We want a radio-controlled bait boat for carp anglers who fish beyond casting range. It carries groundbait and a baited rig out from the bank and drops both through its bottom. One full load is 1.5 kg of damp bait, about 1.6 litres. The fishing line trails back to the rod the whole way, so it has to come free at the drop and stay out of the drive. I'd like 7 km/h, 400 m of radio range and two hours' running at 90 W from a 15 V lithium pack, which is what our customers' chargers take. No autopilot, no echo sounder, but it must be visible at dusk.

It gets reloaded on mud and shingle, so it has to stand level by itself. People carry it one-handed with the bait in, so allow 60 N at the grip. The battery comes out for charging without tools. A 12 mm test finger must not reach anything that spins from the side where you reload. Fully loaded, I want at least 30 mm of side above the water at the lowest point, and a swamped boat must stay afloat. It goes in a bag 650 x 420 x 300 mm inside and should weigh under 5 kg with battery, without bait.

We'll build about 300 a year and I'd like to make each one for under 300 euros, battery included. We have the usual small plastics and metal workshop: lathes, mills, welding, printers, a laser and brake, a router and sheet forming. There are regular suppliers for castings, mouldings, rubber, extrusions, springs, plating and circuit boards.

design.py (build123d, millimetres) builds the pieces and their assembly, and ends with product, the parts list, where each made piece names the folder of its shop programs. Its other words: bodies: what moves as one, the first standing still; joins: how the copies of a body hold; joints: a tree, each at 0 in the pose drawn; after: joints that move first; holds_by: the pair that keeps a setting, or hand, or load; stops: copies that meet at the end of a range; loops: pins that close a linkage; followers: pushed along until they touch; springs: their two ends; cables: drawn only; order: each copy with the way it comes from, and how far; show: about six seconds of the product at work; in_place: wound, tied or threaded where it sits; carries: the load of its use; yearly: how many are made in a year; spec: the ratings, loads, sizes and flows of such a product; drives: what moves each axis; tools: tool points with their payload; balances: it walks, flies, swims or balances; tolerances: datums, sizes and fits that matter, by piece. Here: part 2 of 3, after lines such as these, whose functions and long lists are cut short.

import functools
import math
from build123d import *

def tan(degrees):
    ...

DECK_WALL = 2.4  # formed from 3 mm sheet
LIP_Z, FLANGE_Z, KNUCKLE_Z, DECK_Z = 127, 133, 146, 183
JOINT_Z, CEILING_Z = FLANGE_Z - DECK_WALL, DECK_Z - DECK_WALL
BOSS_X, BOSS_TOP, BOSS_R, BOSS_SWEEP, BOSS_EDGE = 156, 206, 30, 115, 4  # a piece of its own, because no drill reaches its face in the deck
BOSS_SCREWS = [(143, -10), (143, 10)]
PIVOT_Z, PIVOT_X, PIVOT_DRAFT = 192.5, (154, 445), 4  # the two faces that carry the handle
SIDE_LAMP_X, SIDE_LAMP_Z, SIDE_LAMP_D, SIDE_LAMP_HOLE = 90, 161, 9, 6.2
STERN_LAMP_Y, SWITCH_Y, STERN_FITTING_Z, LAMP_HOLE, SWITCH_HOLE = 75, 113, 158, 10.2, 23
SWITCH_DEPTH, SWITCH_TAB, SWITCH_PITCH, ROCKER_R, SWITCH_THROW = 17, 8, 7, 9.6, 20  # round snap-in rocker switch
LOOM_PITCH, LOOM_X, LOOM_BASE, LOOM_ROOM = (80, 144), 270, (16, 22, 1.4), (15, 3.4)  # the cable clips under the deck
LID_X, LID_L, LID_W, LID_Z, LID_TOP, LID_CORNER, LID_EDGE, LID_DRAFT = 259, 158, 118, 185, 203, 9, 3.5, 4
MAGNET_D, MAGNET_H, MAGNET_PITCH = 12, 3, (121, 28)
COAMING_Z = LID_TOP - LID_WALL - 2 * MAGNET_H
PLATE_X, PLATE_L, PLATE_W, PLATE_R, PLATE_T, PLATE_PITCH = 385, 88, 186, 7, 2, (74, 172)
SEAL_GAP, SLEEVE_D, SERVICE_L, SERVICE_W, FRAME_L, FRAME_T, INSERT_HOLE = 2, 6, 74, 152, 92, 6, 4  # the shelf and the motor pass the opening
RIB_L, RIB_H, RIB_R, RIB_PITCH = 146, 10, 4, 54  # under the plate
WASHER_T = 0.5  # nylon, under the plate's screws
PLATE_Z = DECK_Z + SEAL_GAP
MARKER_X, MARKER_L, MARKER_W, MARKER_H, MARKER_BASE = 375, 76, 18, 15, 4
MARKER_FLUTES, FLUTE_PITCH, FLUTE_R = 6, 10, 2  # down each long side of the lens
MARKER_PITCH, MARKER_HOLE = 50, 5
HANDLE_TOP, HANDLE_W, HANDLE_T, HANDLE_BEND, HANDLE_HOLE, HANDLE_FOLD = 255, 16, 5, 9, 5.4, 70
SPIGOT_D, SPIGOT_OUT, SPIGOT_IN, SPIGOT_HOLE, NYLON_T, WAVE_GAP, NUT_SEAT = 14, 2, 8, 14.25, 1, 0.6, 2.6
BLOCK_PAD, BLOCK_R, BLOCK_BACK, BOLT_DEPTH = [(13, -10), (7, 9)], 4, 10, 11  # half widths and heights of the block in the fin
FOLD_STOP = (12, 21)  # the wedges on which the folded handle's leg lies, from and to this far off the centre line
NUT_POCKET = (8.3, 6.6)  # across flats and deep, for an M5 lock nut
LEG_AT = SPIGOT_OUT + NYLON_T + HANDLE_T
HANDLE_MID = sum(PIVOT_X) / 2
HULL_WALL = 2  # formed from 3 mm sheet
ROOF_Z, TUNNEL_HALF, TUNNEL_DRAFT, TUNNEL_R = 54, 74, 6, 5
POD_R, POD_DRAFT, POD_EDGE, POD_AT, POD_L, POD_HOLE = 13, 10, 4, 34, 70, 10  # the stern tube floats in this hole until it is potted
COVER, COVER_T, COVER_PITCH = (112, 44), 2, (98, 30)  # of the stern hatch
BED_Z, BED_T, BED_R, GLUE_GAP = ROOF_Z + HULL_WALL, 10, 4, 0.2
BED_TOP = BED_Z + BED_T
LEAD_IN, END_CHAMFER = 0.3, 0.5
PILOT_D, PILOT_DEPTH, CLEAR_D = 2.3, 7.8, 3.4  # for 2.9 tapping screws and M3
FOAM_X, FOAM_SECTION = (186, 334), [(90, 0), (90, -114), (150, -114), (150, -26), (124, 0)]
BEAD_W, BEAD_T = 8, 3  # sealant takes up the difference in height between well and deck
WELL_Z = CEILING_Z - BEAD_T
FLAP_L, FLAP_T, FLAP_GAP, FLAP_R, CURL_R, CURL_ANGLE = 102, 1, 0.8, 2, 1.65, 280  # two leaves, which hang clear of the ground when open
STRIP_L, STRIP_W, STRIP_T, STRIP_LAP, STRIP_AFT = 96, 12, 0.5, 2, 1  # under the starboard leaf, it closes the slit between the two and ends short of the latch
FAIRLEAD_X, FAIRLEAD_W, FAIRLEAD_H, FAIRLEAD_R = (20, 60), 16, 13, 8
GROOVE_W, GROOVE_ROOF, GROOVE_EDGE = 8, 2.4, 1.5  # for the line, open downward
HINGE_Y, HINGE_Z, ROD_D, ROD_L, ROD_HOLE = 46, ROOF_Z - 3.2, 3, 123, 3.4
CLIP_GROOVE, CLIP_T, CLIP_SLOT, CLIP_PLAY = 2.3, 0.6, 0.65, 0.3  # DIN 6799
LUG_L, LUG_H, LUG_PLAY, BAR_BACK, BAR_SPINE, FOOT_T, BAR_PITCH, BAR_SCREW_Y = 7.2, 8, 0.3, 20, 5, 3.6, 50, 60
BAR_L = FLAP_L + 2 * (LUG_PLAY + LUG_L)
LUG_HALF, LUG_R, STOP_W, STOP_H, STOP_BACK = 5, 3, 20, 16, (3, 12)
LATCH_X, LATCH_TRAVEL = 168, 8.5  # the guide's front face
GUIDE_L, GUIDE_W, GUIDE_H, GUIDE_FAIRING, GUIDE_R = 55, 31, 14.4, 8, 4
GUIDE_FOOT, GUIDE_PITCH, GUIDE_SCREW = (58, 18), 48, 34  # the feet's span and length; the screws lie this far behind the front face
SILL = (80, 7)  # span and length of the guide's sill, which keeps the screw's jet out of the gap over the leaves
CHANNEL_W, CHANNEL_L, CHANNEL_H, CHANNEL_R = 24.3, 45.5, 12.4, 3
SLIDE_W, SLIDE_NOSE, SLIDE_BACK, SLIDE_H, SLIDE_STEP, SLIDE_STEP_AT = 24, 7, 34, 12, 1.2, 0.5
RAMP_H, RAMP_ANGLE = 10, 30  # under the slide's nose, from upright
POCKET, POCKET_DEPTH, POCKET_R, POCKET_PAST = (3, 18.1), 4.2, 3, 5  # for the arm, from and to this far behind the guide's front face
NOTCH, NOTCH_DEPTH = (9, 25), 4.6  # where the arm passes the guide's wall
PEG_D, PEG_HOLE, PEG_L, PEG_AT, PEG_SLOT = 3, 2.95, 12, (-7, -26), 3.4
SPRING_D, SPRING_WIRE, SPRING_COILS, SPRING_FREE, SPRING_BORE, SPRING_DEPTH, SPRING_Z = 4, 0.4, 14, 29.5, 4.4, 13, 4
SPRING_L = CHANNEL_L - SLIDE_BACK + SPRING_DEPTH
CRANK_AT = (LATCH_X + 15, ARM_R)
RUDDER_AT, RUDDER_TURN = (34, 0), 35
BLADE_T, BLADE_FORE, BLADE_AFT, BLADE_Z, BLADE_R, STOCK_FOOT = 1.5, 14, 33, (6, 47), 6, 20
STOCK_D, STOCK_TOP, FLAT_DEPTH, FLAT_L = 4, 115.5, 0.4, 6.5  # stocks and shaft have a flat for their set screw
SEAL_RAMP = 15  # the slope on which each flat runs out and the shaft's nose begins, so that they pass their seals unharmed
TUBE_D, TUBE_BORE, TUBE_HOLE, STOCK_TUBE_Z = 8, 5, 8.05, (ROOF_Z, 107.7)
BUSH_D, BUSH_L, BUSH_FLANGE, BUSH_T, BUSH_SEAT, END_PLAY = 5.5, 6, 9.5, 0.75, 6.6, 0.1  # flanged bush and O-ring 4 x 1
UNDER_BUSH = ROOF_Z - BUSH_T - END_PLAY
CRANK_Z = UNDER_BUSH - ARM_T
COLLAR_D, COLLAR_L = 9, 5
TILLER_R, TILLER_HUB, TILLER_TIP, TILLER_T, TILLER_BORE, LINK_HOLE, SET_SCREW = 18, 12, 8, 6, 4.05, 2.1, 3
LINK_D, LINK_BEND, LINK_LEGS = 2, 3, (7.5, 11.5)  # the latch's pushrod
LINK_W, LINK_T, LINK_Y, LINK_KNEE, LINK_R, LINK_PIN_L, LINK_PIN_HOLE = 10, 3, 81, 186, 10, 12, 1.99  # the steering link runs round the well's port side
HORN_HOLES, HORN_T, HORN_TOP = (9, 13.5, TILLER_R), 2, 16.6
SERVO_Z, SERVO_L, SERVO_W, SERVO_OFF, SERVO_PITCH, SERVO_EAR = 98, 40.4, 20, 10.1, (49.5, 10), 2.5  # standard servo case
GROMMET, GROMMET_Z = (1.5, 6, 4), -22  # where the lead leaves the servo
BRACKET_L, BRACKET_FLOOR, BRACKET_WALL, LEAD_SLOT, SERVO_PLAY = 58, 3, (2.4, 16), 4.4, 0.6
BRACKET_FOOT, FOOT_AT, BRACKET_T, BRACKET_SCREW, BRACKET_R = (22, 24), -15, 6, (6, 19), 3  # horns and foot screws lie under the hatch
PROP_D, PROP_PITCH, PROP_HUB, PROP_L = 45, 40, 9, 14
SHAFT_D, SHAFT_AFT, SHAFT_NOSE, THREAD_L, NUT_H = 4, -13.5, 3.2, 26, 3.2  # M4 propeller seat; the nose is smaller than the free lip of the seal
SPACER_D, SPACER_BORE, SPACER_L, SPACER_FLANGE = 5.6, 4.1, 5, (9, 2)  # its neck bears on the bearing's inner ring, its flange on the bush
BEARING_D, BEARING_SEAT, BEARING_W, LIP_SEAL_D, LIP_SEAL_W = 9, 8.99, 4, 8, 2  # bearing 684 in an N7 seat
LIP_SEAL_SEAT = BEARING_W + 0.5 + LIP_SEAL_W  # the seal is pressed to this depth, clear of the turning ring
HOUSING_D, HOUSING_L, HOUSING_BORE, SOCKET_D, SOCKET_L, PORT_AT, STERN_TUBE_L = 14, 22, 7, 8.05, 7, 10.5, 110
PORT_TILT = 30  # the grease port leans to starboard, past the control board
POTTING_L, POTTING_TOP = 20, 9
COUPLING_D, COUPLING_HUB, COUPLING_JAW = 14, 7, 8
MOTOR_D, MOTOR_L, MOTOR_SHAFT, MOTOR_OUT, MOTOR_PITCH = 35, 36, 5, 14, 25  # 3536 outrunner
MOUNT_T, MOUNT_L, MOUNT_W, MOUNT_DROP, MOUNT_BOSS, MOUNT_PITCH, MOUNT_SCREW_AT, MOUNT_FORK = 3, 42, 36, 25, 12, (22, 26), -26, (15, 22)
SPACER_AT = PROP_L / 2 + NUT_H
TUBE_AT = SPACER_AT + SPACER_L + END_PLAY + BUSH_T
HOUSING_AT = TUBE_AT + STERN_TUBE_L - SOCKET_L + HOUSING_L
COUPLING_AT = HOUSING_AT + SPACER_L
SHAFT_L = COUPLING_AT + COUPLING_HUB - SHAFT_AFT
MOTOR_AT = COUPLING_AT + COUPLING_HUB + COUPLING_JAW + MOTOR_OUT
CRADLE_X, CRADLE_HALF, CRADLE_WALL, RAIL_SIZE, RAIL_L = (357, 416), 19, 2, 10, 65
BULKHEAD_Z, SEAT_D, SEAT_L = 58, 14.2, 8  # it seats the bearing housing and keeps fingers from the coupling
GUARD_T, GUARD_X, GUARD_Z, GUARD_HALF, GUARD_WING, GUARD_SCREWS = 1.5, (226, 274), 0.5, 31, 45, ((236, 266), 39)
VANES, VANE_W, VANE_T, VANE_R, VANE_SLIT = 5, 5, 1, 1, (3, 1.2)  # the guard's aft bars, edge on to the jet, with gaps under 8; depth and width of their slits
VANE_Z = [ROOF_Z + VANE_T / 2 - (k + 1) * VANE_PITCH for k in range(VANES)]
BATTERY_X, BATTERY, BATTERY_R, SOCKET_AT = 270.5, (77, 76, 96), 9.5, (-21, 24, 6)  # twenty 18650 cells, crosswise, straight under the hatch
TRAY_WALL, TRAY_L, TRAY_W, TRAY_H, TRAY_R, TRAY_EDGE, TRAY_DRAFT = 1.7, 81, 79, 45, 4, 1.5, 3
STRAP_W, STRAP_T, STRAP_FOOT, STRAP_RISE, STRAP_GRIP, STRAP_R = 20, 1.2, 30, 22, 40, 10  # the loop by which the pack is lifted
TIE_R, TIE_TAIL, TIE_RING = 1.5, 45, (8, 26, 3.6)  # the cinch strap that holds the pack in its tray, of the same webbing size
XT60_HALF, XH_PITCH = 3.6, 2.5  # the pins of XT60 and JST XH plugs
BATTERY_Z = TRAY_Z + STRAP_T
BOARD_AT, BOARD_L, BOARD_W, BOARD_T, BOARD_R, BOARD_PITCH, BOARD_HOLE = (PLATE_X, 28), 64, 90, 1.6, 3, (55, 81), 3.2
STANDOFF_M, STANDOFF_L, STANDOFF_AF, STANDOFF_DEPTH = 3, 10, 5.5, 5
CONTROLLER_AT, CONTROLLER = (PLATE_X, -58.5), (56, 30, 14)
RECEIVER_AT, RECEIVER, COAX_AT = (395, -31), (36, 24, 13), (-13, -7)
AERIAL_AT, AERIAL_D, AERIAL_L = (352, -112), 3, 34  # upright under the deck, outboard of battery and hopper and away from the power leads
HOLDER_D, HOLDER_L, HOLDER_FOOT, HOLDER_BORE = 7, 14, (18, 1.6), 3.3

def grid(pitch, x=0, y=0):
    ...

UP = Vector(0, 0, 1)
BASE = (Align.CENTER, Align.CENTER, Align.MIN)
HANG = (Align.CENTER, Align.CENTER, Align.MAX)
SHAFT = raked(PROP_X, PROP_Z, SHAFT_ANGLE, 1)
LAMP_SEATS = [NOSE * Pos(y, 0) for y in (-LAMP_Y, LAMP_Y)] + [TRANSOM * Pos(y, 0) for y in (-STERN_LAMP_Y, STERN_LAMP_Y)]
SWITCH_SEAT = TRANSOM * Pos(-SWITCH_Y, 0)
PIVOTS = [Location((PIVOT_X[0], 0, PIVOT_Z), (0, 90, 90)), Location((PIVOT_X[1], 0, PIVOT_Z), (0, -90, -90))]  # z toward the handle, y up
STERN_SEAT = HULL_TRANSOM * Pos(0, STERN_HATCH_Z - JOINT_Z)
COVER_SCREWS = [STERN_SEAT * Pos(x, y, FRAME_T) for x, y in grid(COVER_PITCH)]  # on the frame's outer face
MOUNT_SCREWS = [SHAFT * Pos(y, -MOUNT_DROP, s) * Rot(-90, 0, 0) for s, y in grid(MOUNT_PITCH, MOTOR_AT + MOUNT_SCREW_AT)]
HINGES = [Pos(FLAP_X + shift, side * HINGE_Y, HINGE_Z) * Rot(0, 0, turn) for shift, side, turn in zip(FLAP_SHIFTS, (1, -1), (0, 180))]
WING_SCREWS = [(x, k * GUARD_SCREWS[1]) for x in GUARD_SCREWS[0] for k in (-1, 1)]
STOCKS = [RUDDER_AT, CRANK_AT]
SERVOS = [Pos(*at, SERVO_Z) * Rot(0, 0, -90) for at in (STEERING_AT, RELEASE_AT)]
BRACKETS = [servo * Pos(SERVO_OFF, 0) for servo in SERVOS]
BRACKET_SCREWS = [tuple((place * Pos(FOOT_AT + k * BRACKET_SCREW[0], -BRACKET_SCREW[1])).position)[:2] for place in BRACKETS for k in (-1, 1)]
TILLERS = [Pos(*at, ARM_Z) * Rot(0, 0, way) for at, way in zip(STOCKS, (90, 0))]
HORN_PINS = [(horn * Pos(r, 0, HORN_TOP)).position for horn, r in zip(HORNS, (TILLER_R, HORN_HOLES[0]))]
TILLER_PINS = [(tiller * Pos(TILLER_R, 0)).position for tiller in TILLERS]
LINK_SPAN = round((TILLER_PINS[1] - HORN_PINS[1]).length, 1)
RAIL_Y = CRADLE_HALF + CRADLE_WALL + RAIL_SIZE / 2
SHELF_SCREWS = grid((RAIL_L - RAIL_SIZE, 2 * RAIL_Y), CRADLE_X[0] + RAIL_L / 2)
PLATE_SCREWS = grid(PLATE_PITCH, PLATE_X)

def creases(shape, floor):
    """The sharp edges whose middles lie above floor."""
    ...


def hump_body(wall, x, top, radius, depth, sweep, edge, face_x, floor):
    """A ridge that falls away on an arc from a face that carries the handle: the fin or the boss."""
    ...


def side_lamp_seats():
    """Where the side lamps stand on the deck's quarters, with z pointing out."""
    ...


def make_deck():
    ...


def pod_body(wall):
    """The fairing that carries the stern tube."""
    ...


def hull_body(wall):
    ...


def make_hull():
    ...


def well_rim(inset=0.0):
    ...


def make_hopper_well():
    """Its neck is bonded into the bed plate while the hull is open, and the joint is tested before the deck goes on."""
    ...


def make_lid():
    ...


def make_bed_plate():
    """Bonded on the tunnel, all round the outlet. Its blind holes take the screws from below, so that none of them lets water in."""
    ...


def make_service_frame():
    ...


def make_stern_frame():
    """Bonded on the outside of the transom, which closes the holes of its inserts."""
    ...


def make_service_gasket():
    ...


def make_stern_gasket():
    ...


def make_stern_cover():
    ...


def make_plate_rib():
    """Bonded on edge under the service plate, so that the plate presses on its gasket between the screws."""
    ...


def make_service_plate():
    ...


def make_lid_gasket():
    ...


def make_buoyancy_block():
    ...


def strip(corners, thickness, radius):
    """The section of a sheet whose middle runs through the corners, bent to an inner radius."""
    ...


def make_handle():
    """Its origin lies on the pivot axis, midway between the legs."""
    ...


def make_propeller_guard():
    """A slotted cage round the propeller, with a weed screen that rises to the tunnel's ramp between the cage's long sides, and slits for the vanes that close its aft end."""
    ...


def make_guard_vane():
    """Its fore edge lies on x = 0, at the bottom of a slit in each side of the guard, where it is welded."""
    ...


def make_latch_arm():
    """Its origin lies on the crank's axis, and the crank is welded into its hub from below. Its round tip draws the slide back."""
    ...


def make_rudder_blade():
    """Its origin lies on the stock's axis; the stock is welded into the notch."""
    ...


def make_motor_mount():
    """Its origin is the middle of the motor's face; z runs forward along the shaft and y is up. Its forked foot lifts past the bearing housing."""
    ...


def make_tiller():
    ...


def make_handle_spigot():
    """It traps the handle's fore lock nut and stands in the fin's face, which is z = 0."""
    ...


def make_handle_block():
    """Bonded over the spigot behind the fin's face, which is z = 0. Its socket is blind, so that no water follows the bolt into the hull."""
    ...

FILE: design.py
def make_handle_boss():
    """Screwed and bonded on the deck behind the lid. The lock nut slides into it from below, and its two wedges stop the handle."""
    pivot, rise = Plane(PIVOTS[0]), PIVOT_Z - DECK_Z
    slope = [(y, y / tan(HANDLE_FOLD) - HANDLE_W / 2 / math.sin(math.radians(HANDLE_FOLD))) for y in FOLD_STOP]
    with BuildPart() as boss:
        add(hump_body(0, BOSS_X, BOSS_TOP, BOSS_R, BOSS_R - 0.5, BOSS_SWEEP, BOSS_EDGE, PIVOT_X[0], DECK_Z - 3))
        with BuildSketch(pivot.offset(SPIGOT_OUT)):
            with Locations((0, -rise)):
                SlotCenterToCenter(2 * rise, SPIGOT_D, rotation=90)
        extrude(amount=-2 * SPIGOT_OUT)
        with BuildSketch(pivot.offset(LEG_AT)):
            Polygon(*[(y, -rise) for y in FOLD_STOP], *slope[::-1], align=None)
            mirror(about=Plane.YZ)
        extrude(amount=-LEG_AT - 2 * SPIGOT_OUT)
        split(bisect_by=Plane.XY.offset(DECK_Z))
        with BuildSketch(pivot.offset(SPIGOT_OUT - NUT_SEAT)):
            RegularPolygon(NUT_POCKET[0] / 2, 6, major_radius=False, rotation=30)
            Rectangle(NUT_POCKET[0], rise, align=(Align.CENTER, Align.MAX))
        extrude(amount=-NUT_POCKET[1], mode=Mode.SUBTRACT)
        with Locations(pivot.offset(SPIGOT_OUT)):
            Hole(HANDLE_HOLE / 2, BOLT_DEPTH)
        with Locations(*[(x, y, DECK_Z) for x, y in BOSS_SCREWS]):
            Cylinder(PILOT_D / 2, PILOT_DEPTH + 1, align=BASE, mode=Mode.SUBTRACT)
    return boss.part


def make_motor_cradle():
    """Its underside fits the hull's floor, ramp and forefoot, which place it. Bulkhead and sloping top line up bearing and motor; the rails carry the shelf."""
    length, upright = CRADLE_X[1] - CRADLE_X[0], (Align.CENTER, Align.MIN)
    back, shoulder = Plane.YZ.offset(CRADLE_X[0]), SHAFT.offset(HOUSING_AT - HOUSING_L)
    with BuildPart() as bulkhead:
        with BuildSketch(back):
            Rectangle(2 * CRADLE_HALF, BULKHEAD_Z, align=upright)
        extrude(amount=length)
        split(bisect_by=shoulder.offset(SEAT_L), keep=Keep.BOTTOM)
        with Locations(shoulder.offset(SEAT_L)):
            CounterSinkHole(SEAT_D / 2, SEAT_D / 2 + END_CHAMFER, SEAT_L + END_PLAY, 90)
            Hole(POD_HOLE / 2)
    with BuildPart() as cradle:
        with BuildSketch(back):
            Rectangle(2 * CRADLE_HALF, BED_TOP, align=upright)
        extrude(amount=length)
        split(bisect_by=Plane(MOUNT_SCREWS[0]), keep=Keep.BOTTOM)
        add(bulkhead.part)
        with BuildSketch(back):
            with GridLocations(2 * CRADLE_HALF + CRADLE_WALL, 0, 2, 1):
                Rectangle(CRADLE_WALL, BED_TOP, align=upright)
        extrude(amount=length)
        with BuildSketch(back):
            with Locations((0, BED_TOP - RAIL_SIZE)), GridLocations(2 * RAIL_Y, 0, 2, 1):
                Rectangle(RAIL_SIZE, RAIL_SIZE, align=upright)
        extrude(amount=RAIL_L)
        add(hull_body(HULL_WALL), mode=Mode.INTERSECT)
        with Locations(*MOUNT_SCREWS, *[Pos(x, y, BED_TOP) for x, y in SHELF_SCREWS]):
            Cylinder(PILOT_D / 2, PILOT_DEPTH, align=HANG, mode=Mode.SUBTRACT)
    return cradle.part


def make_servo_bracket():
    """Its origin lies under the middle of the servo's ears, and its foot points to -y."""
    floor, side = BED_TOP - SERVO_Z, (SERVO_W + SERVO_PLAY) / 2
    with BuildPart() as bracket:
        with BuildSketch(Plane.XY.offset(floor)):
            RectangleRounded(BRACKET_L, 2 * side, BRACKET_R)
        extrude(amount=-floor)
        Box(SERVO_L + SERVO_PLAY, 2 * side, -floor - BRACKET_FLOOR, align=HANG, mode=Mode.SUBTRACT)
        with Locations((0, -side, floor)):
            Box(BRACKET_L - 2 * BRACKET_R, *BRACKET_WALL, align=(Align.CENTER, Align.MAX, Align.MIN))
        with BuildSketch(Plane.XY.offset(floor)) as foot:
            with Locations((FOOT_AT, -side)):
                Rectangle(BRACKET_FOOT[0], BRACKET_FOOT[1] - side, align=(Align.CENTER, Align.MAX))
            fillet(foot.vertices().group_by(Axis.Y)[0], BRACKET_R)
            with Locations(*[(FOOT_AT + k * BRACKET_SCREW[0], -BRACKET_SCREW[1]) for k in (-1, 1)]):
                Circle(CLEAR_D / 2, mode=Mode.SUBTRACT)
        extrude(amount=BRACKET_T)
        with BuildSketch():  # the servo's lead and its grommet come down this slot with it
            Rectangle(BRACKET_L / 2, LEAD_SLOT, align=(Align.MAX, Align.CENTER))
            Rectangle((SERVO_L + SERVO_PLAY) / 2 + GROMMET[0], GROMMET[1] + SERVO_PLAY, align=(Align.MAX, Align.CENTER))
        extrude(amount=floor + BRACKET_FLOOR, mode=Mode.SUBTRACT)
        with Locations(*grid(SERVO_PITCH)):
            Cylinder(PILOT_D / 2, PILOT_DEPTH + 1, align=HANG, mode=Mode.SUBTRACT)
    return bracket.part


def make_hinge_bar():
    """Its origin lies on the hinge axis. The post in the middle stops the open flap."""
    top, clear = ROOF_Z - HINGE_Z, CURL_R + FLAP_T + 0.6
    stop = -CURL_R
    with BuildPart() as bar:
        with Locations((0, clear, top)):
            Box(BAR_L, BAR_BACK - clear, FOOT_T, align=(Align.CENTER, Align.MIN, Align.MAX))
            Box(BAR_L, BAR_SPINE, LUG_H, align=(Align.CENTER, Align.MIN, Align.MAX))
        with BuildSketch(Plane.YZ.offset(BAR_L / 2)) as lug:
            Polygon((-LUG_HALF, top), (-LUG_HALF, top - LUG_H), (clear + BAR_SPINE, top - LUG_H), (BAR_BACK, top - FOOT_T), (BAR_BACK, top), align=None)
            fillet(lug.vertices().group_by(Axis.Y)[0].sort_by(Axis.X)[0], LUG_R)
        extrude(amount=LUG_L, dir=(-1, 0, 0))
        mirror(about=Plane.YZ)
        with BuildSketch(Plane.YZ):
            Polygon((clear, top), (clear, -clear), (stop, stop - 2 * clear - 1), (stop, -STOP_H), (STOP_BACK[0], -STOP_H), (STOP_BACK[1], top), align=None)
        extrude(amount=STOP_W / 2, both=True)
        Cylinder(ROD_HOLE / 2, BAR_L, rotation=(0, 90, 0), mode=Mode.SUBTRACT)
        with Locations(*[(k * BAR_PITCH / 2, BAR_SCREW_Y - HINGE_Y, top) for k in (-1, 1)]):
            Hole(CLEAR_D / 2)
    return bar.part


def make_fairlead():
    """Bonded under the tunnel's roof, which is z = 0. It leads the line from the leaf's notch past the rudder, and lets it sink out after the drop."""
    length = FAIRLEAD_X[1] - FAIRLEAD_X[0]
    with BuildPart() as fairlead:
        with BuildSketch(Plane.XZ) as side:
            Rectangle(length, FAIRLEAD_H, align=(Align.CENTER, Align.MAX))
            fillet(side.vertices().group_by(Axis.Y)[0], FAIRLEAD_R)
        extrude(amount=FAIRLEAD_W / 2, both=True)
        with BuildSketch(Plane.YZ):
            with Locations((0, -GROOVE_ROOF - FAIRLEAD_H)):
                SlotOverall(2 * FAIRLEAD_H, GROOVE_W, rotation=90)
        extrude(amount=length, both=True, mode=Mode.SUBTRACT)
        fillet(fairlead.edges(Select.NEW), GROOVE_EDGE)
    return fairlead.part


def make_aerial_holder():
    """Bonded under the deck, which is z = 0."""
    with BuildPart() as holder:
        Cylinder(HOLDER_FOOT[0] / 2, HOLDER_FOOT[1], align=HANG)
        Cylinder(HOLDER_D / 2, HOLDER_L, align=HANG)
        with Locations(Location((0, 0, -HOLDER_L), (180, 0, 0))):
            CounterSinkHole(HOLDER_BORE / 2, HOLDER_BORE / 2 + END_CHAMFER, HOLDER_L - HOLDER_FOOT[1], 90)
    return holder.part


def guide_plan():
    with BuildSketch() as plan:
        Rectangle(GUIDE_W, GUIDE_L, align=(Align.CENTER, Align.MAX))
        Rectangle(*SILL, align=(Align.CENTER, Align.MAX))
        with Locations((0, -GUIDE_SCREW)):
            Rectangle(*GUIDE_FOOT)
        fillet([v for v in plan.vertices() if -GUIDE_L < v.Y < 0], GUIDE_R)
    return plan.sketch


def peg_slot():
    with BuildSketch() as slot:
        with Locations((PEG_AT[0], PEG_AT[1] - LATCH_TRAVEL / 2)):
            SlotOverall(LATCH_TRAVEL + PEG_D, PEG_SLOT, rotation=90)
    return slot.sketch


def make_latch_guide():
    """Its origin is the middle of the front edge of the face that lies on the tunnel's roof. The slot's ends stop the slide."""
    with BuildPart() as guide:
        extrude(guide_plan(), amount=-FOOT_T)
        Box(GUIDE_W, GUIDE_L, GUIDE_H, align=(Align.CENTER, Align.MAX, Align.MAX))
        chamfer(guide.edges().group_by(Axis.Z)[0].sort_by(Axis.Y)[0], GUIDE_FAIRING)  # toward the propeller
        with BuildSketch():
            RectangleRounded(CHANNEL_W, 2 * CHANNEL_L, CHANNEL_R)
        extrude(amount=-CHANNEL_H, mode=Mode.SUBTRACT)
        with Locations((0, -NOTCH[0])):
            Box(GUIDE_W, NOTCH[1] - NOTCH[0], NOTCH_DEPTH, align=(Align.MIN, Align.MAX, Align.MAX), mode=Mode.SUBTRACT)
        with BuildSketch():
            add(peg_slot())
            with Locations(*[(k * GUIDE_PITCH / 2, -GUIDE_SCREW) for k in (-1, 1)]):
                Circle(CLEAR_D / 2)
        extrude(amount=-GUIDE_H, mode=Mode.SUBTRACT)
    return guide.part


def arm_pocket():
    """It reaches past the slide's middle and is open toward the crank."""
    with BuildSketch() as pocket:
        with Locations((-POCKET_PAST, -POCKET[0])):
            RectangleRounded(SLIDE_W, POCKET[1] - POCKET[0], POCKET_R, align=(Align.MIN, Align.MAX))
    return pocket.sketch


def make_latch_slide():
    """Its origin lies on its underside, at the guide's front face. The ramp under the nose lets the flaps click shut; the arm draws it by its middle."""
    with BuildPart() as slide:
        with Locations((0, -SLIDE_BACK, 0)):
            Box(SLIDE_W, SLIDE_BACK + SLIDE_NOSE, SLIDE_H, align=(Align.CENTER, Align.MIN, Align.MIN))
        split(bisect_by=Plane((0, SLIDE_NOSE, RAMP_H), z_dir=(0, 1, -tan(RAMP_ANGLE))), keep=Keep.BOTTOM)
        with BuildSketch(Plane.XY.offset(SLIDE_H)):
            add(arm_pocket())
        extrude(amount=-POCKET_DEPTH, mode=Mode.SUBTRACT)
        with Locations((0, SLIDE_STEP_AT, SLIDE_H)):
            Box(SLIDE_W, SLIDE_NOSE, SLIDE_STEP, align=(Align.CENTER, Align.MIN, Align.MAX), mode=Mode.SUBTRACT)
        with Locations((*PEG_AT, SLIDE_H)):
            Hole(PEG_HOLE / 2)
        with Locations(Location((0, -SLIDE_BACK, SPRING_Z), (-90, 0, 0))):
            Cylinder(SPRING_BORE / 2, SPRING_DEPTH, align=BASE, mode=Mode.SUBTRACT)
    return slide.part


# ================================================================ turned and wire pieces
def sleeve(outer, inner, length, edge=0.0):
    """A rod or tube from z = 0 up, its outer edges chamfered."""
    with BuildPart() as part:
        Cylinder(outer / 2, length, align=BASE)
        if edge:
            chamfer(part.edges().filter_by(GeomType.CIRCLE), edge)
        if inner:
            Cylinder(inner / 2, length, align=BASE, mode=Mode.SUBTRACT)
    return part.part


def with_flat(rod, d, top, turn):
    """The rod with a flat at its upper end, which runs out on a ramp and faces the way that lies turn degrees from +x."""
    flat, foot = d / 2 - FLAT_DEPTH, top - FLAT_L
    with BuildPart() as part:
        add(rod)
        with BuildSketch(Plane.XZ.rotated((0, 0, turn))):
            Polygon((flat, top), (flat, foot), (d, foot - (d - flat) / tan(SEAL_RAMP)), (d, top), align=None)
        extrude(amount=d, both=True, mode=Mode.SUBTRACT)
    return part.part


def make_propeller_shaft():
    """Ground to h6 from the thread to the nose, for bush, lip seal and bearing."""
    r, nose = SHAFT_D / 2, SHAFT_NOSE / 2
    with BuildPart() as shaft:
        with BuildSketch(Plane.XZ):
            Polygon((0, 0), (r - END_CHAMFER, 0), (r, END_CHAMFER), (r, SHAFT_L - (r - nose) / tan(SEAL_RAMP)), (nose, SHAFT_L), (0, SHAFT_L), align=None)
        revolve(axis=Axis.Z)
    return with_flat(shaft.part, SHAFT_D, SHAFT_L, 90)


def make_rudder_stock():
    return with_flat(sleeve(STOCK_D, 0, STOCK_TOP - STOCK_FOOT, END_CHAMFER), STOCK_D, STOCK_TOP - STOCK_FOOT, 180)


def make_stern_tube():
    """A water-lubricated bush sits in its aft end at z = 0; grease fills it from there to the lip seal."""
    with BuildPart() as tube:
        add(sleeve(TUBE_D, TUBE_BORE, STERN_TUBE_L, LEAD_IN))
        with Locations(Rot(180, 0, 0)):
            CounterSinkHole(BUSH_D / 2, BUSH_D / 2 + LEAD_IN, BUSH_L, 90)
    return tube.part


def make_thrust_spacer():
    with BuildPart() as spacer:
        Cylinder(SPACER_D / 2, SPACER_L, align=BASE)
        with Locations((0, 0, SPACER_L)):
            Cylinder(SPACER_FLANGE[0] / 2, SPACER_FLANGE[1], align=HANG)
        Hole(SPACER_BORE / 2)
    return spacer.part


def make_hinge_rod():
    with BuildPart() as rod:
        add(sleeve(ROD_D, 0, ROD_L, LEAD_IN))
        with Locations(*[(0, 0, ROD_L / 2 + k * (BAR_L / 2 + CLIP_PLAY + CLIP_SLOT / 2)) for k in (-1, 1)]):
            Cylinder(ROD_D, CLIP_SLOT, mode=Mode.SUBTRACT)
            Cylinder(CLIP_GROOVE / 2, CLIP_SLOT)
    return rod.part


def make_stock_tube():
    """Each end takes an O-ring and a flanged bush; grease fills the room between."""
    length = STOCK_TUBE_Z[1] - STOCK_TUBE_Z[0]
    with BuildPart() as tube:
        add(sleeve(TUBE_D, TUBE_BORE, length, LEAD_IN))
        with Locations(Rot(180, 0, 0), Pos(0, 0, length)):
            CounterSinkHole(BUSH_D / 2, BUSH_D / 2 + LEAD_IN, BUSH_SEAT, 90)
    return tube.part


def make_bearing_housing():
    """The bearing sits dry in its mouth at z = 0, the lip seal behind it opens toward the water, and the stern tube sits in its other end."""
    with BuildPart() as housing:
        add(sleeve(HOUSING_D, HOUSING_BORE, HOUSING_L, END_CHAMFER))
        with Locations(Rot(180, 0, 0)):
            CounterSinkHole(BEARING_SEAT / 2, BEARING_SEAT / 2 + LEAD_IN, BEARING_W, 90)
            Cylinder(LIP_SEAL_D / 2, LIP_SEAL_SEAT, align=HANG, mode=Mode.SUBTRACT)
        with Locations((0, 0, HOUSING_L)):
            CounterSinkHole(SOCKET_D / 2, SOCKET_D / 2 + LEAD_IN, SOCKET_L, 90)
        with Locations(Location((0, 0, PORT_AT), (-90, 0, 0))):
            Cylinder(SET_SCREW / 2, HOUSING_D, align=BASE, mode=Mode.SUBTRACT)  # the tapped grease port
    return housing.part


def wire(corners, d, radius):
    with BuildPart() as part:
        with BuildLine() as path:
            FilletPolyline(*corners, radius=radius)
        with BuildSketch(Plane(path.wire() @ 0, z_dir=path.wire() % 0)):
            Circle(d / 2)
        sweep()
    return part.part


def make_latch_crank():
    return with_flat(sleeve(STOCK_D, 0, STOCK_TOP - CRANK_Z, END_CHAMFER), STOCK_D, STOCK_TOP - CRANK_Z, 90)


def make_pushrod():
    """Its short leg goes through the servo's horn, its long one through the tiller."""
    return wire([(0, 0, -LINK_LEGS[0]), (0, 0, 0), (LINK_SPAN, 0, 0), (LINK_SPAN, 0, -LINK_LEGS[1])], LINK_D, LINK_BEND)


def make_latch_spring():
    return sleeve(SPRING_D, SPRING_D - 2 * SPRING_WIRE, SPRING_L)


def make_control_board():
    with BuildPart() as board:
        with BuildSketch():
            RectangleRounded(BOARD_L, BOARD_W, BOARD_R)
            with Locations(*grid(BOARD_PITCH)):
                Circle(BOARD_HOLE / 2, mode=Mode.SUBTRACT)
        extrude(amount=BOARD_T)
    return board.part


# ================================================================ bought units
def make_motor_stator():
    with BuildPart() as stator:
        add(sleeve(MOTOR_D, 0, 7, 0.8))
        Cylinder(6, 29, align=BASE)
        with BuildSketch(Plane.XY.offset(10)):
            Circle(14)
            with PolarLocations(11.5, 12):
                Rectangle(6, 1.6, mode=Mode.SUBTRACT)
        extrude(amount=19)
        with PolarLocations(MOTOR_PITCH / 2, 2):
            Cylinder(3 / 2, 6, align=BASE, mode=Mode.SUBTRACT)
        with PolarLocations(11.5, 4, 45):
            Cylinder(2.5, 7, align=BASE, mode=Mode.SUBTRACT)
        Hole(MOTOR_SHAFT / 2 + 0.03)
    return stator.part


def make_motor_rotor():
    with BuildPart() as rotor:
        with Locations((0, 0, 7.5)):
            Cylinder(MOTOR_D / 2, MOTOR_L - 7.5, align=BASE)
            chamfer(rotor.edges().sort_by(Axis.Z)[-1], 2)
            Cylinder(14.4, MOTOR_L - 11, align=BASE, mode=Mode.SUBTRACT)
        with PolarLocations(9.5, 6):
            Hole(2.8)
        with Locations((0, 0, -MOTOR_OUT)):
            Cylinder(MOTOR_SHAFT / 2, MOTOR_OUT + MOTOR_L, align=BASE)
        with Locations((0, 0, 29.1)):
            Cylinder(4, 5, align=BASE)
    return rotor.part


def coupling_hub(bore):
    with BuildPart() as hub:
        Cylinder(COUPLING_D / 2, COUPLING_HUB + COUPLING_JAW - 0.5, align=BASE)
        with BuildSketch(Plane.XY.offset(COUPLING_HUB)):
            Rectangle(2 * COUPLING_D, 2 * COUPLING_D)
            with Locations((0, -5.5), (0, 5.5)):
                Rectangle(4, 4, mode=Mode.SUBTRACT)
        extrude(amount=COUPLING_JAW, mode=Mode.SUBTRACT)
        Hole(bore / 2)
        with Locations(Location((0, 0, COUPLING_HUB / 2), (-90, 0, 0))):
            Cylinder(3 / 2, COUPLING_D, align=BASE, mode=Mode.SUBTRACT)
    return hub.part


def make_coupling_shaft_hub():
    return coupling_hub(SHAFT_D)


def make_coupling_motor_hub():
    return coupling_hub(MOTOR_SHAFT)


def make_coupling_spider():
    with BuildPart() as spider:
        with BuildSketch():
            Circle(COUPLING_D / 2)
            with PolarLocations(5.5, 4):
                Rectangle(4, 4, mode=Mode.SUBTRACT)
        extrude(amount=COUPLING_JAW)
    return spider.part


def make_propeller():
    """Three left-handed blades of constant pitch, so that running ahead tightens the hub on its thread; rows are (share of the radius, chord, thickness)."""
    with BuildPart() as blade:
        for share, chord, thick in ((0.15, 8, 2.2), (0.35, 12.5, 1.9), (0.6, 16, 1.5), (0.82, 14, 1.1), (0.98, 6, 0.7)):
            r = share * PROP_D / 2
            with BuildSketch(Plane((r, 0, 0), x_dir=(0, -2 * math.pi * r, PROP_PITCH), z_dir=(1, 0, 0))):
                Ellipse(chord / 2, thick / 2)
        loft()
    with BuildPart() as propeller:
        Cylinder(PROP_HUB / 2, PROP_L)
        chamfer(propeller.edges().filter_by(GeomType.CIRCLE), 0.8)
        with PolarLocations(0, 3):
            add(blade.part)
        Hole(SHAFT_D / 2)
    return propeller.part


def make_bearing_inner_ring():
    return sleeve(SPACER_D, SHAFT_D, BEARING_W)


def make_bearing_outer_ring():
    with BuildPart() as outer:
        add(sleeve(BEARING_D, SPACER_D + 0.2, BEARING_W))
        with Locations((0, 0, 0), (0, 0, BEARING_W)):
            Cylinder(3.9, 0.6, mode=Mode.SUBTRACT)
    return outer.part


def make_lip_seal():
    with BuildPart() as seal:
        with BuildSketch(Plane.XZ):
            r, lip = LIP_SEAL_D / 2, SHAFT_D / 2 - 0.2
            Polygon((r, 0), (r, LIP_SEAL_W), (lip + 0.9, LIP_SEAL_W), (lip, 0.9), (lip, 0.4), (lip + 0.5, 0.4), (lip + 1.2, 1.3), (r - 0.6, 1.3), (r - 0.6, 0), align=None)
        revolve(axis=Axis.Z)
    return seal.part


def make_stock_bush():
    with BuildPart() as bush:
        add(sleeve(BUSH_FLANGE, 0, BUSH_T))
        Cylinder(BUSH_D / 2, BUSH_L - BUSH_T, align=HANG)
        chamfer(bush.edges().sort_by(Axis.Z)[0], 0.3)
        Hole(STOCK_D / 2 + 0.03)
    return bush.part


def make_o_ring():
    with BuildPart() as o_ring:
        Torus(STOCK_D / 2 + 0.5, 0.5)
    return o_ring.part


def make_set_collar():
    with BuildPart() as collar:
        add(sleeve(COLLAR_D, STOCK_D + 0.04, COLLAR_L, 0.3))
        with Locations(Location((0, 0, COLLAR_L / 2), (0, 90, 0))):
            Cylinder(3 / 2, COLLAR_D, align=BASE, mode=Mode.SUBTRACT)
    return collar.part


def make_servo_case():
    """The ears' underside lies on z = 0 and the output on the z axis; the case's longer end points to +x."""
    with BuildPart() as case:
        with BuildSketch(Plane.XY.offset(-26.7)):
            with Locations((SERVO_OFF, 0)):
                RectangleRounded(SERVO_L, SERVO_W, 1)
        extrude(amount=36.7)
        with BuildSketch():
            with Locations((SERVO_OFF, 0)):
                RectangleRounded(54.5, SERVO_W, 1.6)
            with Locations(*grid(SERVO_PITCH, SERVO_OFF)):
                Circle(3.2 / 2, mode=Mode.SUBTRACT)
        extrude(amount=SERVO_EAR)
        with Locations((SERVO_OFF - SERVO_L / 2, 0, GROMMET_Z)):
            Box(*GROMMET, align=(Align.MAX, Align.CENTER, Align.CENTER))
        with Locations((0, 0, 10)):
            Cylinder(6.5, 1.6, align=BASE)
        with Locations((8, 0, 10)):
            Cylinder(5, 1.6, align=BASE)
        with Locations((0, 0, 11.6)):
            Hole(3, 2)
    return case.part


def make_servo_output():
    """The splined output with its single horn, which points to +x."""
    with BuildPart() as output:
        with Locations((0, 0, 9.7)):
            Cylinder(5.9 / 2, 3, align=BASE)
        with Locations((0, 0, HORN_TOP)):
            Cylinder(4.2, 4.5, align=HANG)
        with BuildSketch(Plane.XY.offset(HORN_TOP)):
            with Locations((TILLER_R / 2, 0)):
                SlotCenterToCenter(TILLER_R, 4.4)
            with Locations(*[(r, 0) for r in HORN_HOLES]):
                Circle(LINK_HOLE / 2, mode=Mode.SUBTRACT)
        extrude(amount=-HORN_T)
        with Locations((0, 0, HORN_TOP)):
            Cylinder(2.7, 1.5, align=BASE)  # the horn's screw
    return output.part


def make_rod_retainer():
    return sleeve(5, LINK_D - 0.05, 1)


def make_battery():
    with BuildPart() as battery:
        with BuildSketch(Plane.XZ):
            RectangleRounded(BATTERY[0], BATTERY[2], BATTERY_R, align=(Align.CENTER, Align.MIN))
        extrude(amount=BATTERY[1] / 2, both=True)
        fillet(battery.edges().filter_by(Plane.XZ), 1.5)
        with Locations(Vector(SOCKET_AT) + UP * BATTERY[2]):
            Box(18, 18, 2 * SOCKET_AT[2])  # its XT60 socket
            with Locations((6, 0)):
                Box(6, 15.56, 7.56, mode=Mode.SUBTRACT)
    return battery.part


def make_battery_plug():
    with BuildPart() as plug:
        Box(16, 15.6, 7.6, align=(Align.MIN, Align.CENTER, Align.CENTER))
        chamfer(plug.edges().filter_by(Axis.X).group_by(Axis.Y)[0], 2)
        with Locations(*[Location((0, y, 0), (0, 90, 0)) for y in (-XT60_HALF, XT60_HALF)]):
            Cylinder(1.7, 16, align=BASE, mode=Mode.SUBTRACT)  # its two contacts
    return plug.part


def make_battery_strap():
    """A webbing loop, bonded down both ends of the pack; z = 0 is the pack's underside."""
    x = (BATTERY[0] + STRAP_T) / 2
    half = [(x, STRAP_FOOT), (x, BATTERY[2]), (STRAP_GRIP / 2, BATTERY[2] + STRAP_RISE)]
    with BuildPart() as strap:
        with BuildSketch(Plane.XZ):
            add(strip([*half, *[(-x, z) for x, z in half[::-1]]], STRAP_T, STRAP_R))
        extrude(amount=STRAP_W / 2, both=True)
    return strap.part

def make_battery_tie():
    """A cinch strap: under the pack, out through both walls of the tray, over the top, through its ring and back on itself; z = 0 is the pack's underside."""
    foot = TRAY_W / 2 + TRAY_WALL + GLUE_GAP
    half = [(foot, 0), (foot + TRAY_H * tan(TRAY_DRAFT), TRAY_H), (BATTERY[1] / 2, BATTERY[2])]
    with BuildPart() as tie:
        with BuildSketch(Plane.YZ):
            inside = Polygon(*half, *[(-y, z) for y, z in half[::-1]], align=None)
            offset(amount=STRAP_T)
            add(inside, mode=Mode.SUBTRACT)
            with Locations((TIE_RING[0], BATTERY[2] + STRAP_T)):
                Rectangle(TIE_TAIL, STRAP_T, align=(Align.MAX, Align.MIN))
        extrude(amount=STRAP_W / 2, both=True)
        with BuildSketch(Plane.XY.offset(BATTERY[2])):
            with Locations((0, TIE_RING[0])):
                RectangleRounded(TIE_RING[1], TIE_RING[0], TIE_R)
        extrude(amount=TIE_RING[2])
    return tie.part


def make_speed_controller():
    with BuildPart() as controller:
        Box(*CONTROLLER, align=BASE)
        fillet(controller.edges().filter_by(Axis.Z), 2)
        with Locations((0, 0, CONTROLLER[2])), GridLocations(0, 3.5, 1, 7):
            Box(CONTROLLER[0] - 14, 2, 4, align=HANG, mode=Mode.SUBTRACT)  # its heat sink
    return controller.part


def make_receiver():
    with BuildPart() as receiver:
        Box(*RECEIVER, align=BASE)
        fillet(receiver.edges().filter_by(Axis.Z), 2)
        with Locations((RECEIVER[0] / 2 - 6, 0, RECEIVER[2])):
            Box(8, 16, 3, align=HANG, mode=Mode.SUBTRACT)  # its plug bay
        with Locations((*COAX_AT, RECEIVER[2])):
            Cylinder(1.5, 2, align=BASE)  # the socket for its aerial's lead
    return receiver.part


def make_aerial():
    return sleeve(AERIAL_D, 0, AERIAL_L, LEAD_IN)


def make_lamp_body():
    """A bezel on a hollow stud, threaded M10 x 1 on the bow lamps, with its sealing face on z = 0."""
    with BuildPart() as body:
        Cylinder(10, 5, align=BASE)
        fillet(body.edges().sort_by(Axis.Z)[-1], 2.5)
        Cylinder(5, 10, align=HANG)
        with Locations((0, 0, 5)):
            Hole(6, 2.5)
        with Locations((0, 0, -10)):
            Cylinder(2, 4, align=BASE, mode=Mode.SUBTRACT)
    return body.part


def make_lamp_lens():
    with BuildPart() as lens:
        with BuildSketch(Plane.XZ):
            with BuildLine():
                Polyline((0, 6), (0, 2.5), (6, 2.5), (6, 4.5))
                TangentArc((0, 6), (6, 4.5), tangent=(1, 0))
            make_face()
        revolve(axis=Axis.Z)
    return lens.part


def make_marker_base():
    with BuildPart() as base:
        with BuildSketch():
            RectangleRounded(MARKER_W, MARKER_L, 6)
        extrude(amount=MARKER_BASE)
        with Locations(*[(0, k * MARKER_PITCH / 2) for k in (-1, 1)]):
            Cylinder(3.5, 8, align=BASE)
            Cylinder(3 / 2, 6, align=BASE, mode=Mode.SUBTRACT)
        Cylinder(MARKER_HOLE / 2, 2, align=BASE, mode=Mode.SUBTRACT)
    return base.part


def make_marker_lens():
    with BuildPart() as lens:
        with BuildSketch(Plane.XY.offset(MARKER_BASE)):
            RectangleRounded(MARKER_W, MARKER_L, 6)
        extrude(amount=MARKER_H, taper=4)
        with BuildSketch(Plane.YZ):
            with Locations(Location((0, MARKER_H + 2 - 200, 0), -90)):
                Circle(200)
        extrude(amount=MARKER_W, both=True, mode=Mode.INTERSECT)
        fillet(creases(lens.part, MARKER_BASE + 1), 3)
        with Locations((0, 0, MARKER_BASE)), GridLocations(MARKER_W + FLUTE_R, FLUTE_PITCH, 2, MARKER_FLUTES):
            Cylinder(FLUTE_R, MARKER_H, align=BASE, mode=Mode.SUBTRACT)
        with BuildSketch(Plane.XY.offset(MARKER_BASE)):
            RectangleRounded(MARKER_W - 6, MARKER_L - 8, 3)
        extrude(amount=7, mode=Mode.SUBTRACT)
    return lens.part


def make_side_lamp():
    """A domed bezel on a stud, pushed in from outside, with its sealing face on z = 0."""
    with BuildPart() as lamp:
        Cylinder(SIDE_LAMP_D / 2, 1.5, align=BASE)
        fillet(lamp.edges().sort_by(Axis.Z)[-1], 1)
        Cylinder(2.5, 4.5, align=BASE)
        fillet(lamp.edges().sort_by(Axis.Z)[-1], 2.4)
        Cylinder(3, 10, align=HANG)
    return lamp.part


def make_tube_potting():
    """Thickened epoxy, which fills the pod round the stern tube once the shaft has lined it up."""
    with BuildPart() as potting:
        with Locations(SHAFT.offset(POD_AT) * Pos(0, POTTING_TOP)):
            Box(4 * POD_R, 4 * POD_R, POTTING_L, align=(Align.CENTER, Align.MAX, Align.MIN))
        add(pod_body(HULL_WALL), mode=Mode.INTERSECT)
        with Locations(SHAFT.offset(POD_AT)):
            Cylinder(POD_HOLE / 2, POTTING_L, align=BASE)
            Cylinder(TUBE_HOLE / 2, POTTING_L, align=BASE, mode=Mode.SUBTRACT)
    return potting.part


def make_well_bead():
    with BuildPart() as bead:
        with BuildSketch():
            add(well_rim(END_CHAMFER))
            add(well_rim(END_CHAMFER + BEAD_W), mode=Mode.SUBTRACT)
        extrude(amount=BEAD_T)
    return bead.part


def make_switch_case():
    """The bezel seats on the panel on z = 0, and two sprung wings snap behind it."""
    r = SWITCH_HOLE / 2 - 0.15
    with BuildPart() as case:
        Cylinder(13, 2.2, align=BASE)
        fillet(case.edges().group_by(Axis.Z)[-1], 1.1)
        Cylinder(r, SWITCH_DEPTH, align=HANG)
        with BuildSketch(Plane.XZ):
            wing = [(r - 0.3, 1 - SWITCH_DEPTH), (r + 0.6, -DECK_WALL - 0.6), (r + 0.6, -DECK_WALL)]
            Polygon(*wing, *[(-x, z) for x, z in wing[::-1]], align=None)
        extrude(amount=2.5, both=True)
        Sphere(ROCKER_R + 0.2, mode=Mode.SUBTRACT)
        with Locations((0, 0, -SWITCH_DEPTH)), GridLocations(0, SWITCH_PITCH, 1, 2):
            Box(6.3, 0.8, SWITCH_TAB, align=HANG)
    return case.part


def make_switch_rocker():
    with BuildPart() as rocker:
        Sphere(ROCKER_R)
        split(bisect_by=Plane.XY.offset(-ROCKER_R / 2))
        for tip, end in ((SWITCH_THROW, Align.MIN), (0, Align.MAX)):
            with Locations(Location((0, 0, 2), (tip, 0, 0))):
                Box(3 * ROCKER_R, 3 * ROCKER_R, ROCKER_R, align=(Align.CENTER, end, Align.MIN), mode=Mode.SUBTRACT)
    return rocker.part


def make_cable_clip():
    """It hangs from its adhesive face on z = 0, and the leads run along x above its tongue."""
    wall, (width, height) = LOOM_BASE[2], LOOM_ROOM
    with BuildPart() as clip:
        with BuildSketch():
            RectangleRounded(*LOOM_BASE[:2], 2)
        extrude(amount=-wall)
        with BuildSketch(Plane.YZ):
            with Locations((-width / 2, -wall)):
                Polygon((0, 0), (-wall, 0), (-wall, -height - wall), (width + wall, -height - wall), (width + wall, -1), (width, -1), (width, -height), (0, -height), align=None)
        extrude(amount=LOOM_BASE[0] / 4, both=True)
    return clip.part


# ================================================================ standard parts
def hexagon(flats, height, bore):
    with BuildPart() as part:
        add(sleeve(flats / math.cos(math.pi / 6) + 0.02, bore, height, 0.06 * flats))
        with BuildSketch():
            RegularPolygon(flats / 2, 6, major_radius=False)
        extrude(amount=height, mode=Mode.INTERSECT)
    return part.part


def lock_nut(d, flats, height, total):
    with BuildPart() as nut:
        add(hexagon(flats, height, d))
        Cylinder(0.47 * flats, total, align=BASE)
        fillet(nut.edges().sort_by(Axis.Z)[-1], 0.5)
        Hole(d / 2)
    return nut.part


def pan_screw(d, length, head, point=0.0):
    with BuildPart() as screw:
        Cylinder(head / 2, 2.4, align=BASE)
        fillet(screw.edges().sort_by(Axis.Z)[-1], 1.1)
        Cylinder(d / 2, length - point, align=HANG)
        if point:
            with Locations((0, 0, -length)):
                Cone(0.3, d / 2, point, align=BASE)
        with Locations((0, 0, 2.4)), PolarLocations(0, 2, angular_range=180):
            Box(3, 0.7, 1.4, align=HANG, mode=Mode.SUBTRACT)
    return screw.part


def socket(z, flats, depth):
    with BuildPart() as recess:
        with BuildSketch(Plane.XY.offset(z)):
            RegularPolygon(flats / 2, 6, major_radius=False)
        extrude(amount=-depth)
    return recess.part


def make_tapping_screw():
    return pan_screw(2.9, 9.5, 5.5, 2.3)


def make_long_tapping_screw():
    return pan_screw(2.9, 13, 5.5, 2.3)


def make_pan_screw():
    return pan_screw(3, 6, 5.6)


def make_plate_screw():
    return pan_screw(3, 12, 5.6)


def make_cover_screw():
    return pan_screw(3, 10, 5.6)


def make_motor_screw():
    with BuildPart() as screw:
        Cylinder(5.5 / 2, 3, align=BASE)
        Cylinder(3 / 2, 8, align=HANG)
        add(socket(3, 2.5, 1.6), mode=Mode.SUBTRACT)
    return screw.part


def make_set_screw(length=4):
    with BuildPart() as screw:
        Cylinder(3 / 2, length, align=HANG)
        chamfer(screw.edges().sort_by(Axis.Z)[0], 0.35)
        add(socket(0, 1.5, 1.5), mode=Mode.SUBTRACT)
    return screw.part


def make_handle_bolt():
    with BuildPart() as bolt:
        add(hexagon(8, 3.5, 0))
        Cylinder(5 / 2, 16, align=HANG)
    return bolt.part


def make_handle_nut():
    return lock_nut(5, 8, 4.7, 6.2)


def make_handle_washer():
    return sleeve(10, 5.3, NYLON_T)


def make_sealing_washer():
    return sleeve(7, 3.2, WASHER_T)


def make_wave_washer():
    return sleeve(10, 5.3, 0.5)


def make_drive_nut():
    return hexagon(7, NUT_H, 4)


def make_propeller_nut():
    return lock_nut(4, 7, NUT_H, 5)


def make_lamp_nut():
    return hexagon(14, 3, 10)


def make_plate_sleeve():
    return sleeve(SLEEVE_D, 3.2, SEAL_GAP)


def make_standoff():
    with BuildPart() as standoff:
        Cylinder(0.59 * STANDOFF_AF, STANDOFF_L, align=BASE)
        chamfer(standoff.edges().filter_by(GeomType.CIRCLE), 0.08 * STANDOFF_AF)  # turned ends, which cut the hexagon's corners
        with BuildSketch():
            RegularPolygon(STANDOFF_AF / 2, 6, major_radius=False, rotation=30)
        extrude(amount=STANDOFF_L, mode=Mode.INTERSECT)
        with Locations((0, 0, 0), (0, 0, STANDOFF_L - STANDOFF_DEPTH)):
            Cylinder(STANDOFF_M / 2, STANDOFF_DEPTH, align=BASE, mode=Mode.SUBTRACT)  # threads, at their major diameter
    return standoff.part


def make_insert():
    with BuildPart() as insert:
        Cylinder(2, FRAME_T, align=HANG)
        Hole(3 / 2)
    return insert.part


def make_latch_peg():
    return sleeve(PEG_D, 0, PEG_L, 0.3)


def make_lid_magnet():
    return sleeve(MAGNET_D, 0, MAGNET_H, 0.2)


def make_link_pin():
    return sleeve(LINK_D, 0, LINK_PIN_L, 0.2)


def make_rod_clip():
    with BuildPart() as clip:
        add(sleeve(6, CLIP_GROOVE, CLIP_T))
        with BuildSketch():
            Polygon((0, -0.8), (4, -1.4), (4, 1.4), (0, 0.8), align=None)
        extrude(amount=CLIP_T, mode=Mode.SUBTRACT)
    return clip.part


# ================================================================ places
FLIP = Rot(180, 0, 0)
TO_X, TO_Y = Rot(0, 90, 0), Rot(-90, 0, 0)  # these turn z toward +x and +y
GUIDE = Pos(LATCH_X, 0, ROOF_Z) * Rot(0, 0, 90)
SLIDE = GUIDE * Pos(0, 0, 0.05 - CHANNEL_H)
TUBE_ENDS = [end for at in STOCKS for end in (Pos(*at, STOCK_TUBE_Z[1]), Pos(*at, STOCK_TUBE_Z[0]) * FLIP)]
COLLAR = Pos(*RUDDER_AT, UNDER_BUSH - COLLAR_L) * Rot(0, 0, 90)
PUSHROD = Plane(HORN_PINS[1] + UP * LINK_BEND, x_dir=TILLER_PINS[1] - HORN_PINS[1], z_dir=UP).location
HOUSING = SHAFT * Pos(0, 0, HOUSING_AT) * Rot(0, 0, PORT_TILT) * Rot(0, 180, 0)
HUBS = [SHAFT * Pos(0, 0, COUPLING_AT), SHAFT * Pos(0, 0, COUPLING_AT + 2 * COUPLING_HUB + COUPLING_JAW) * FLIP * Rot(0, 0, 90)]
MOTOR = SHAFT * Pos(0, 0, MOTOR_AT)
PLUG = Pos(BATTERY_X + 3, 0, BATTERY_Z + BATTERY[2]) * Pos(*SOCKET_AT)
LOOM_CLIPS = grid(LOOM_PITCH, LOOM_X)
FLAP_STRIP = HINGES[1] * Pos((FLAP_L - STRIP_L) / 2 - STRIP_AFT, STRIP_W / 2 - HINGE_Y - FLAP_GAP / 2 - STRIP_LAP, CURL_R - STRIP_T)
AERIAL = Pos(*AERIAL_AT, CEILING_Z - HOLDER_FOOT[1] - AERIAL_L)

if __name__ == "__main__":
    tapping, long_tapping, pan, set_screw = make_tapping_screw(), make_long_tapping_screw(), make_pan_screw(), make_set_screw()
    magnet, lamp_body, lamp_lens = make_lid_magnet(), make_lamp_body(), make_lamp_lens()
    assembly = Compound(children=[
        make_hull(),  # Hull-1
        make_deck(),  # Deck-1
        make_hopper_well(),  # Hopper well-1
        Pos(0, 0, WELL_Z) * make_well_bead(),  # Well bead-1
        Pos(0, 0, BED_Z) * make_bed_plate(),  # Bed plate-1
        *[Pos(sum(FOAM_X) / 2, 0, CEILING_Z) * Rot(0, 0, turn) * make_buoyancy_block() for turn in (0, 180)],  # Buoyancy block
        Pos(LID_X, 0, LID_Z) * make_lid(),  # Lid-1
        Pos(LID_X, 0, DECK_Z) * make_lid_gasket(),  # Lid gasket-1
        *[Pos(x, y, COAMING_Z + k * MAGNET_H) * magnet for k in (0, 1) for x, y in grid(MAGNET_PITCH, LID_X)],  # Lid magnet
        Pos(PLATE_X, 0, CEILING_Z - FRAME_T) * make_service_frame(),  # Service frame-1
        *[Pos(x, y, CEILING_Z) * make_insert() for x, y in PLATE_SCREWS],  # Insert
        Pos(PLATE_X, 0, DECK_Z) * make_service_gasket(),  # Service gasket-1
        Pos(PLATE_X, 0, PLATE_Z) * make_service_plate(),  # Service plate-1
        *[Pos(PLATE_X + k * RIB_PITCH / 2, 0, PLATE_Z) * make_plate_rib() for k in (-1, 1)],  # Plate rib
        *[Pos(x, y, DECK_Z) * make_plate_sleeve() for x, y in PLATE_SCREWS],  # Plate sleeve
        *[Pos(x, y, PLATE_Z + PLATE_T) * make_sealing_washer() for x, y in PLATE_SCREWS],  # Sealing washer
        *[Pos(x, y, PLATE_Z + PLATE_T + WASHER_T) * make_plate_screw() for x, y in PLATE_SCREWS],  # Plate screw
        STERN_SEAT * make_stern_frame(),  # Stern frame-1
        *[place * make_insert() for place in COVER_SCREWS],  # Insert
        STERN_SEAT * Pos(0, 0, FRAME_T) * make_stern_gasket(),  # Stern gasket-1
        *[place * make_plate_sleeve() for place in COVER_SCREWS],  # Plate sleeve
        STERN_SEAT * Pos(0, 0, FRAME_T + SEAL_GAP) * make_stern_cover(),  # Stern cover-1
        *[place * Pos(0, 0, SEAL_GAP + COVER_T) * make_sealing_washer() for place in COVER_SCREWS],  # Sealing washer
        *[place * Pos(0, 0, SEAL_GAP + COVER_T + WASHER_T) * make_cover_screw() for place in COVER_SCREWS],  # Cover screw
        Pos(MARKER_X, 0, PLATE_Z + PLATE_T) * make_marker_base(),  # Marker lamp base-1
        Pos(MARKER_X, 0, PLATE_Z + PLATE_T) * make_marker_lens(),  # Marker lamp lens-1
        *[Pos(MARKER_X, k * MARKER_PITCH / 2, PLATE_Z) * FLIP * pan for k in (-1, 1)],  # Pan screw
        *[seat * lamp_body for seat in LAMP_SEATS[:2]],  # Bow lamp body
        *[seat * lamp_lens for seat in LAMP_SEATS[:2]],  # Bow lamp lens
        *[seat * lamp_body for seat in LAMP_SEATS[2:]],  # Stern lamp body
        *[seat * lamp_lens for seat in LAMP_SEATS[2:]],  # Stern lamp lens
        *[seat * Pos(0, 0, -DECK_WALL) * FLIP * make_lamp_nut() for seat in LAMP_SEATS[:2]],  # Lamp nut
        *[seat * Pos(0, 0, GLUE_GAP / 2) * make_side_lamp() for seat in side_lamp_seats()],  # Side lamp
        SWITCH_SEAT * make_switch_case(),  # Main switch case-1
        SWITCH_SEAT * make_switch_rocker(),  # Main switch rocker-1
        *[Pos(x, y, CEILING_Z) * make_cable_clip() for x, y in LOOM_CLIPS],  # Cable clip
        Pos(HANDLE_MID, 0, PIVOT_Z) * make_handle(),  # Handle-1
        make_handle_boss(),  # Handle boss-1
        PIVOTS[1] * make_handle_block(),  # Handle block-1
        PIVOTS[1] * make_handle_spigot(),  # Handle spigot-1
        *[pivot * Pos(0, 0, SPIGOT_OUT - NUT_SEAT) * Rot(180, 0, turn) * make_handle_nut() for pivot, turn in zip(PIVOTS, (30, 0))],  # Handle nut
        *[pivot * Pos(0, 0, SPIGOT_OUT) * make_handle_washer() for pivot in PIVOTS],  # Handle washer
        *[pivot * Pos(0, 0, LEG_AT + 0.05) * make_wave_washer() for pivot in PIVOTS],  # Wave washer
        *[pivot * Pos(0, 0, LEG_AT + WAVE_GAP) * make_handle_bolt() for pivot in PIVOTS],  # Handle bolt
        make_motor_cradle(),  # Motor cradle-1
        MOTOR * make_motor_mount(),  # Motor mount-1
        *[place * Pos(0, 0, MOUNT_T) * tapping for place in MOUNT_SCREWS],  # Tapping screw
        MOTOR * make_motor_stator(),  # Motor stator-1
        MOTOR * make_motor_rotor(),  # Motor rotor-1
        *[MOTOR * Pos(k * MOTOR_PITCH / 2, 0, -MOUNT_T) * FLIP * make_motor_screw() for k in (-1, 1)],  # Motor screw
        HUBS[0] * make_coupling_shaft_hub(),  # Coupling shaft hub-1
        HUBS[1] * make_coupling_motor_hub(),  # Coupling motor hub-1
        HUBS[0] * Pos(0, 0, COUPLING_HUB) * make_coupling_spider(),  # Coupling spider-1
        *[hub * Pos(0, seat + 4, COUPLING_HUB / 2) * TO_Y * set_screw for hub, seat in zip(HUBS, (SHAFT_D / 2 - FLAT_DEPTH, MOTOR_SHAFT / 2))],  # Set screw
        SHAFT * Pos(0, 0, TUBE_AT) * make_stern_tube(),  # Stern tube-1
        SHAFT * Pos(0, 0, TUBE_AT) * FLIP * make_stock_bush(),  # Shaft bush-1
        make_tube_potting(),  # Tube potting-1
        HOUSING * make_bearing_housing(),  # Bearing housing-1
        HOUSING * Pos(0, HOUSING_D / 2, PORT_AT) * TO_Y * set_screw,  # Grease plug-1
        HOUSING * make_bearing_outer_ring(),  # Bearing outer ring-1
        HOUSING * make_bearing_inner_ring(),  # Bearing inner ring-1
        HOUSING * Pos(0, 0, LIP_SEAL_SEAT) * FLIP * make_lip_seal(),  # Lip seal-1
        *[SHAFT * Pos(0, 0, s) * make_thrust_spacer() for s in (SPACER_AT, HOUSING_AT)],  # Thrust spacer
        SHAFT * Pos(0, 0, SHAFT_AFT) * make_propeller_shaft(),  # Propeller shaft-1
        SHAFT * Pos(0, 0, PROP_L / 2) * make_drive_nut(),  # Drive nut-1
        SHAFT * make_propeller(),  # Propeller-1
        SHAFT * Pos(0, 0, -PROP_L / 2) * FLIP * make_propeller_nut(),  # Propeller nut-1
        make_propeller_guard(),  # Propeller guard-1
        *[Pos(GUARD_X[0] + VANE_SLIT[0], 0, z) * make_guard_vane() for z in VANE_Z],  # Guard vane
        *[Pos(x, y, ROOF_Z - GUARD_T) * FLIP * tapping for x, y in WING_SCREWS],  # Tapping screw
        *[Pos(*at, STOCK_TUBE_Z[0]) * make_stock_tube() for at in STOCKS],  # Stock tube
        *[end * Pos(0, 0, 0.6 - BUSH_SEAT) * make_o_ring() for end in TUBE_ENDS],  # O-ring
        *[end * make_stock_bush() for end in TUBE_ENDS],  # Stock bush
        Pos(*RUDDER_AT, STOCK_FOOT) * make_rudder_stock(),  # Rudder stock-1
        Pos(*RUDDER_AT, 0) * make_rudder_blade(),  # Rudder blade-1
        Pos(*CRANK_AT, CRANK_Z) * make_latch_crank(),  # Latch crank-1
        Pos(*CRANK_AT, CRANK_Z) * make_latch_arm(),  # Latch arm-1
        COLLAR * make_set_collar(),  # Set collar-1
        COLLAR * Pos(STOCK_D / 2 + 3, 0, COLLAR_L / 2) * TO_X * make_set_screw(3),  # Collar screw-1
        *[place * make_tiller() for place in TILLERS],  # Tiller
        *[place * Pos(0, STOCK_D / 2 - FLAT_DEPTH + 4, -TILLER_T / 2) * TO_Y * set_screw for place in TILLERS],  # Set screw
        *[place * make_servo_bracket() for place in BRACKETS],  # Servo bracket
        *[Pos(x, y, BED_TOP + BRACKET_T) * long_tapping for x, y in BRACKET_SCREWS],  # Long tapping screw
        *[place * make_servo_case() for place in SERVOS],  # Servo case
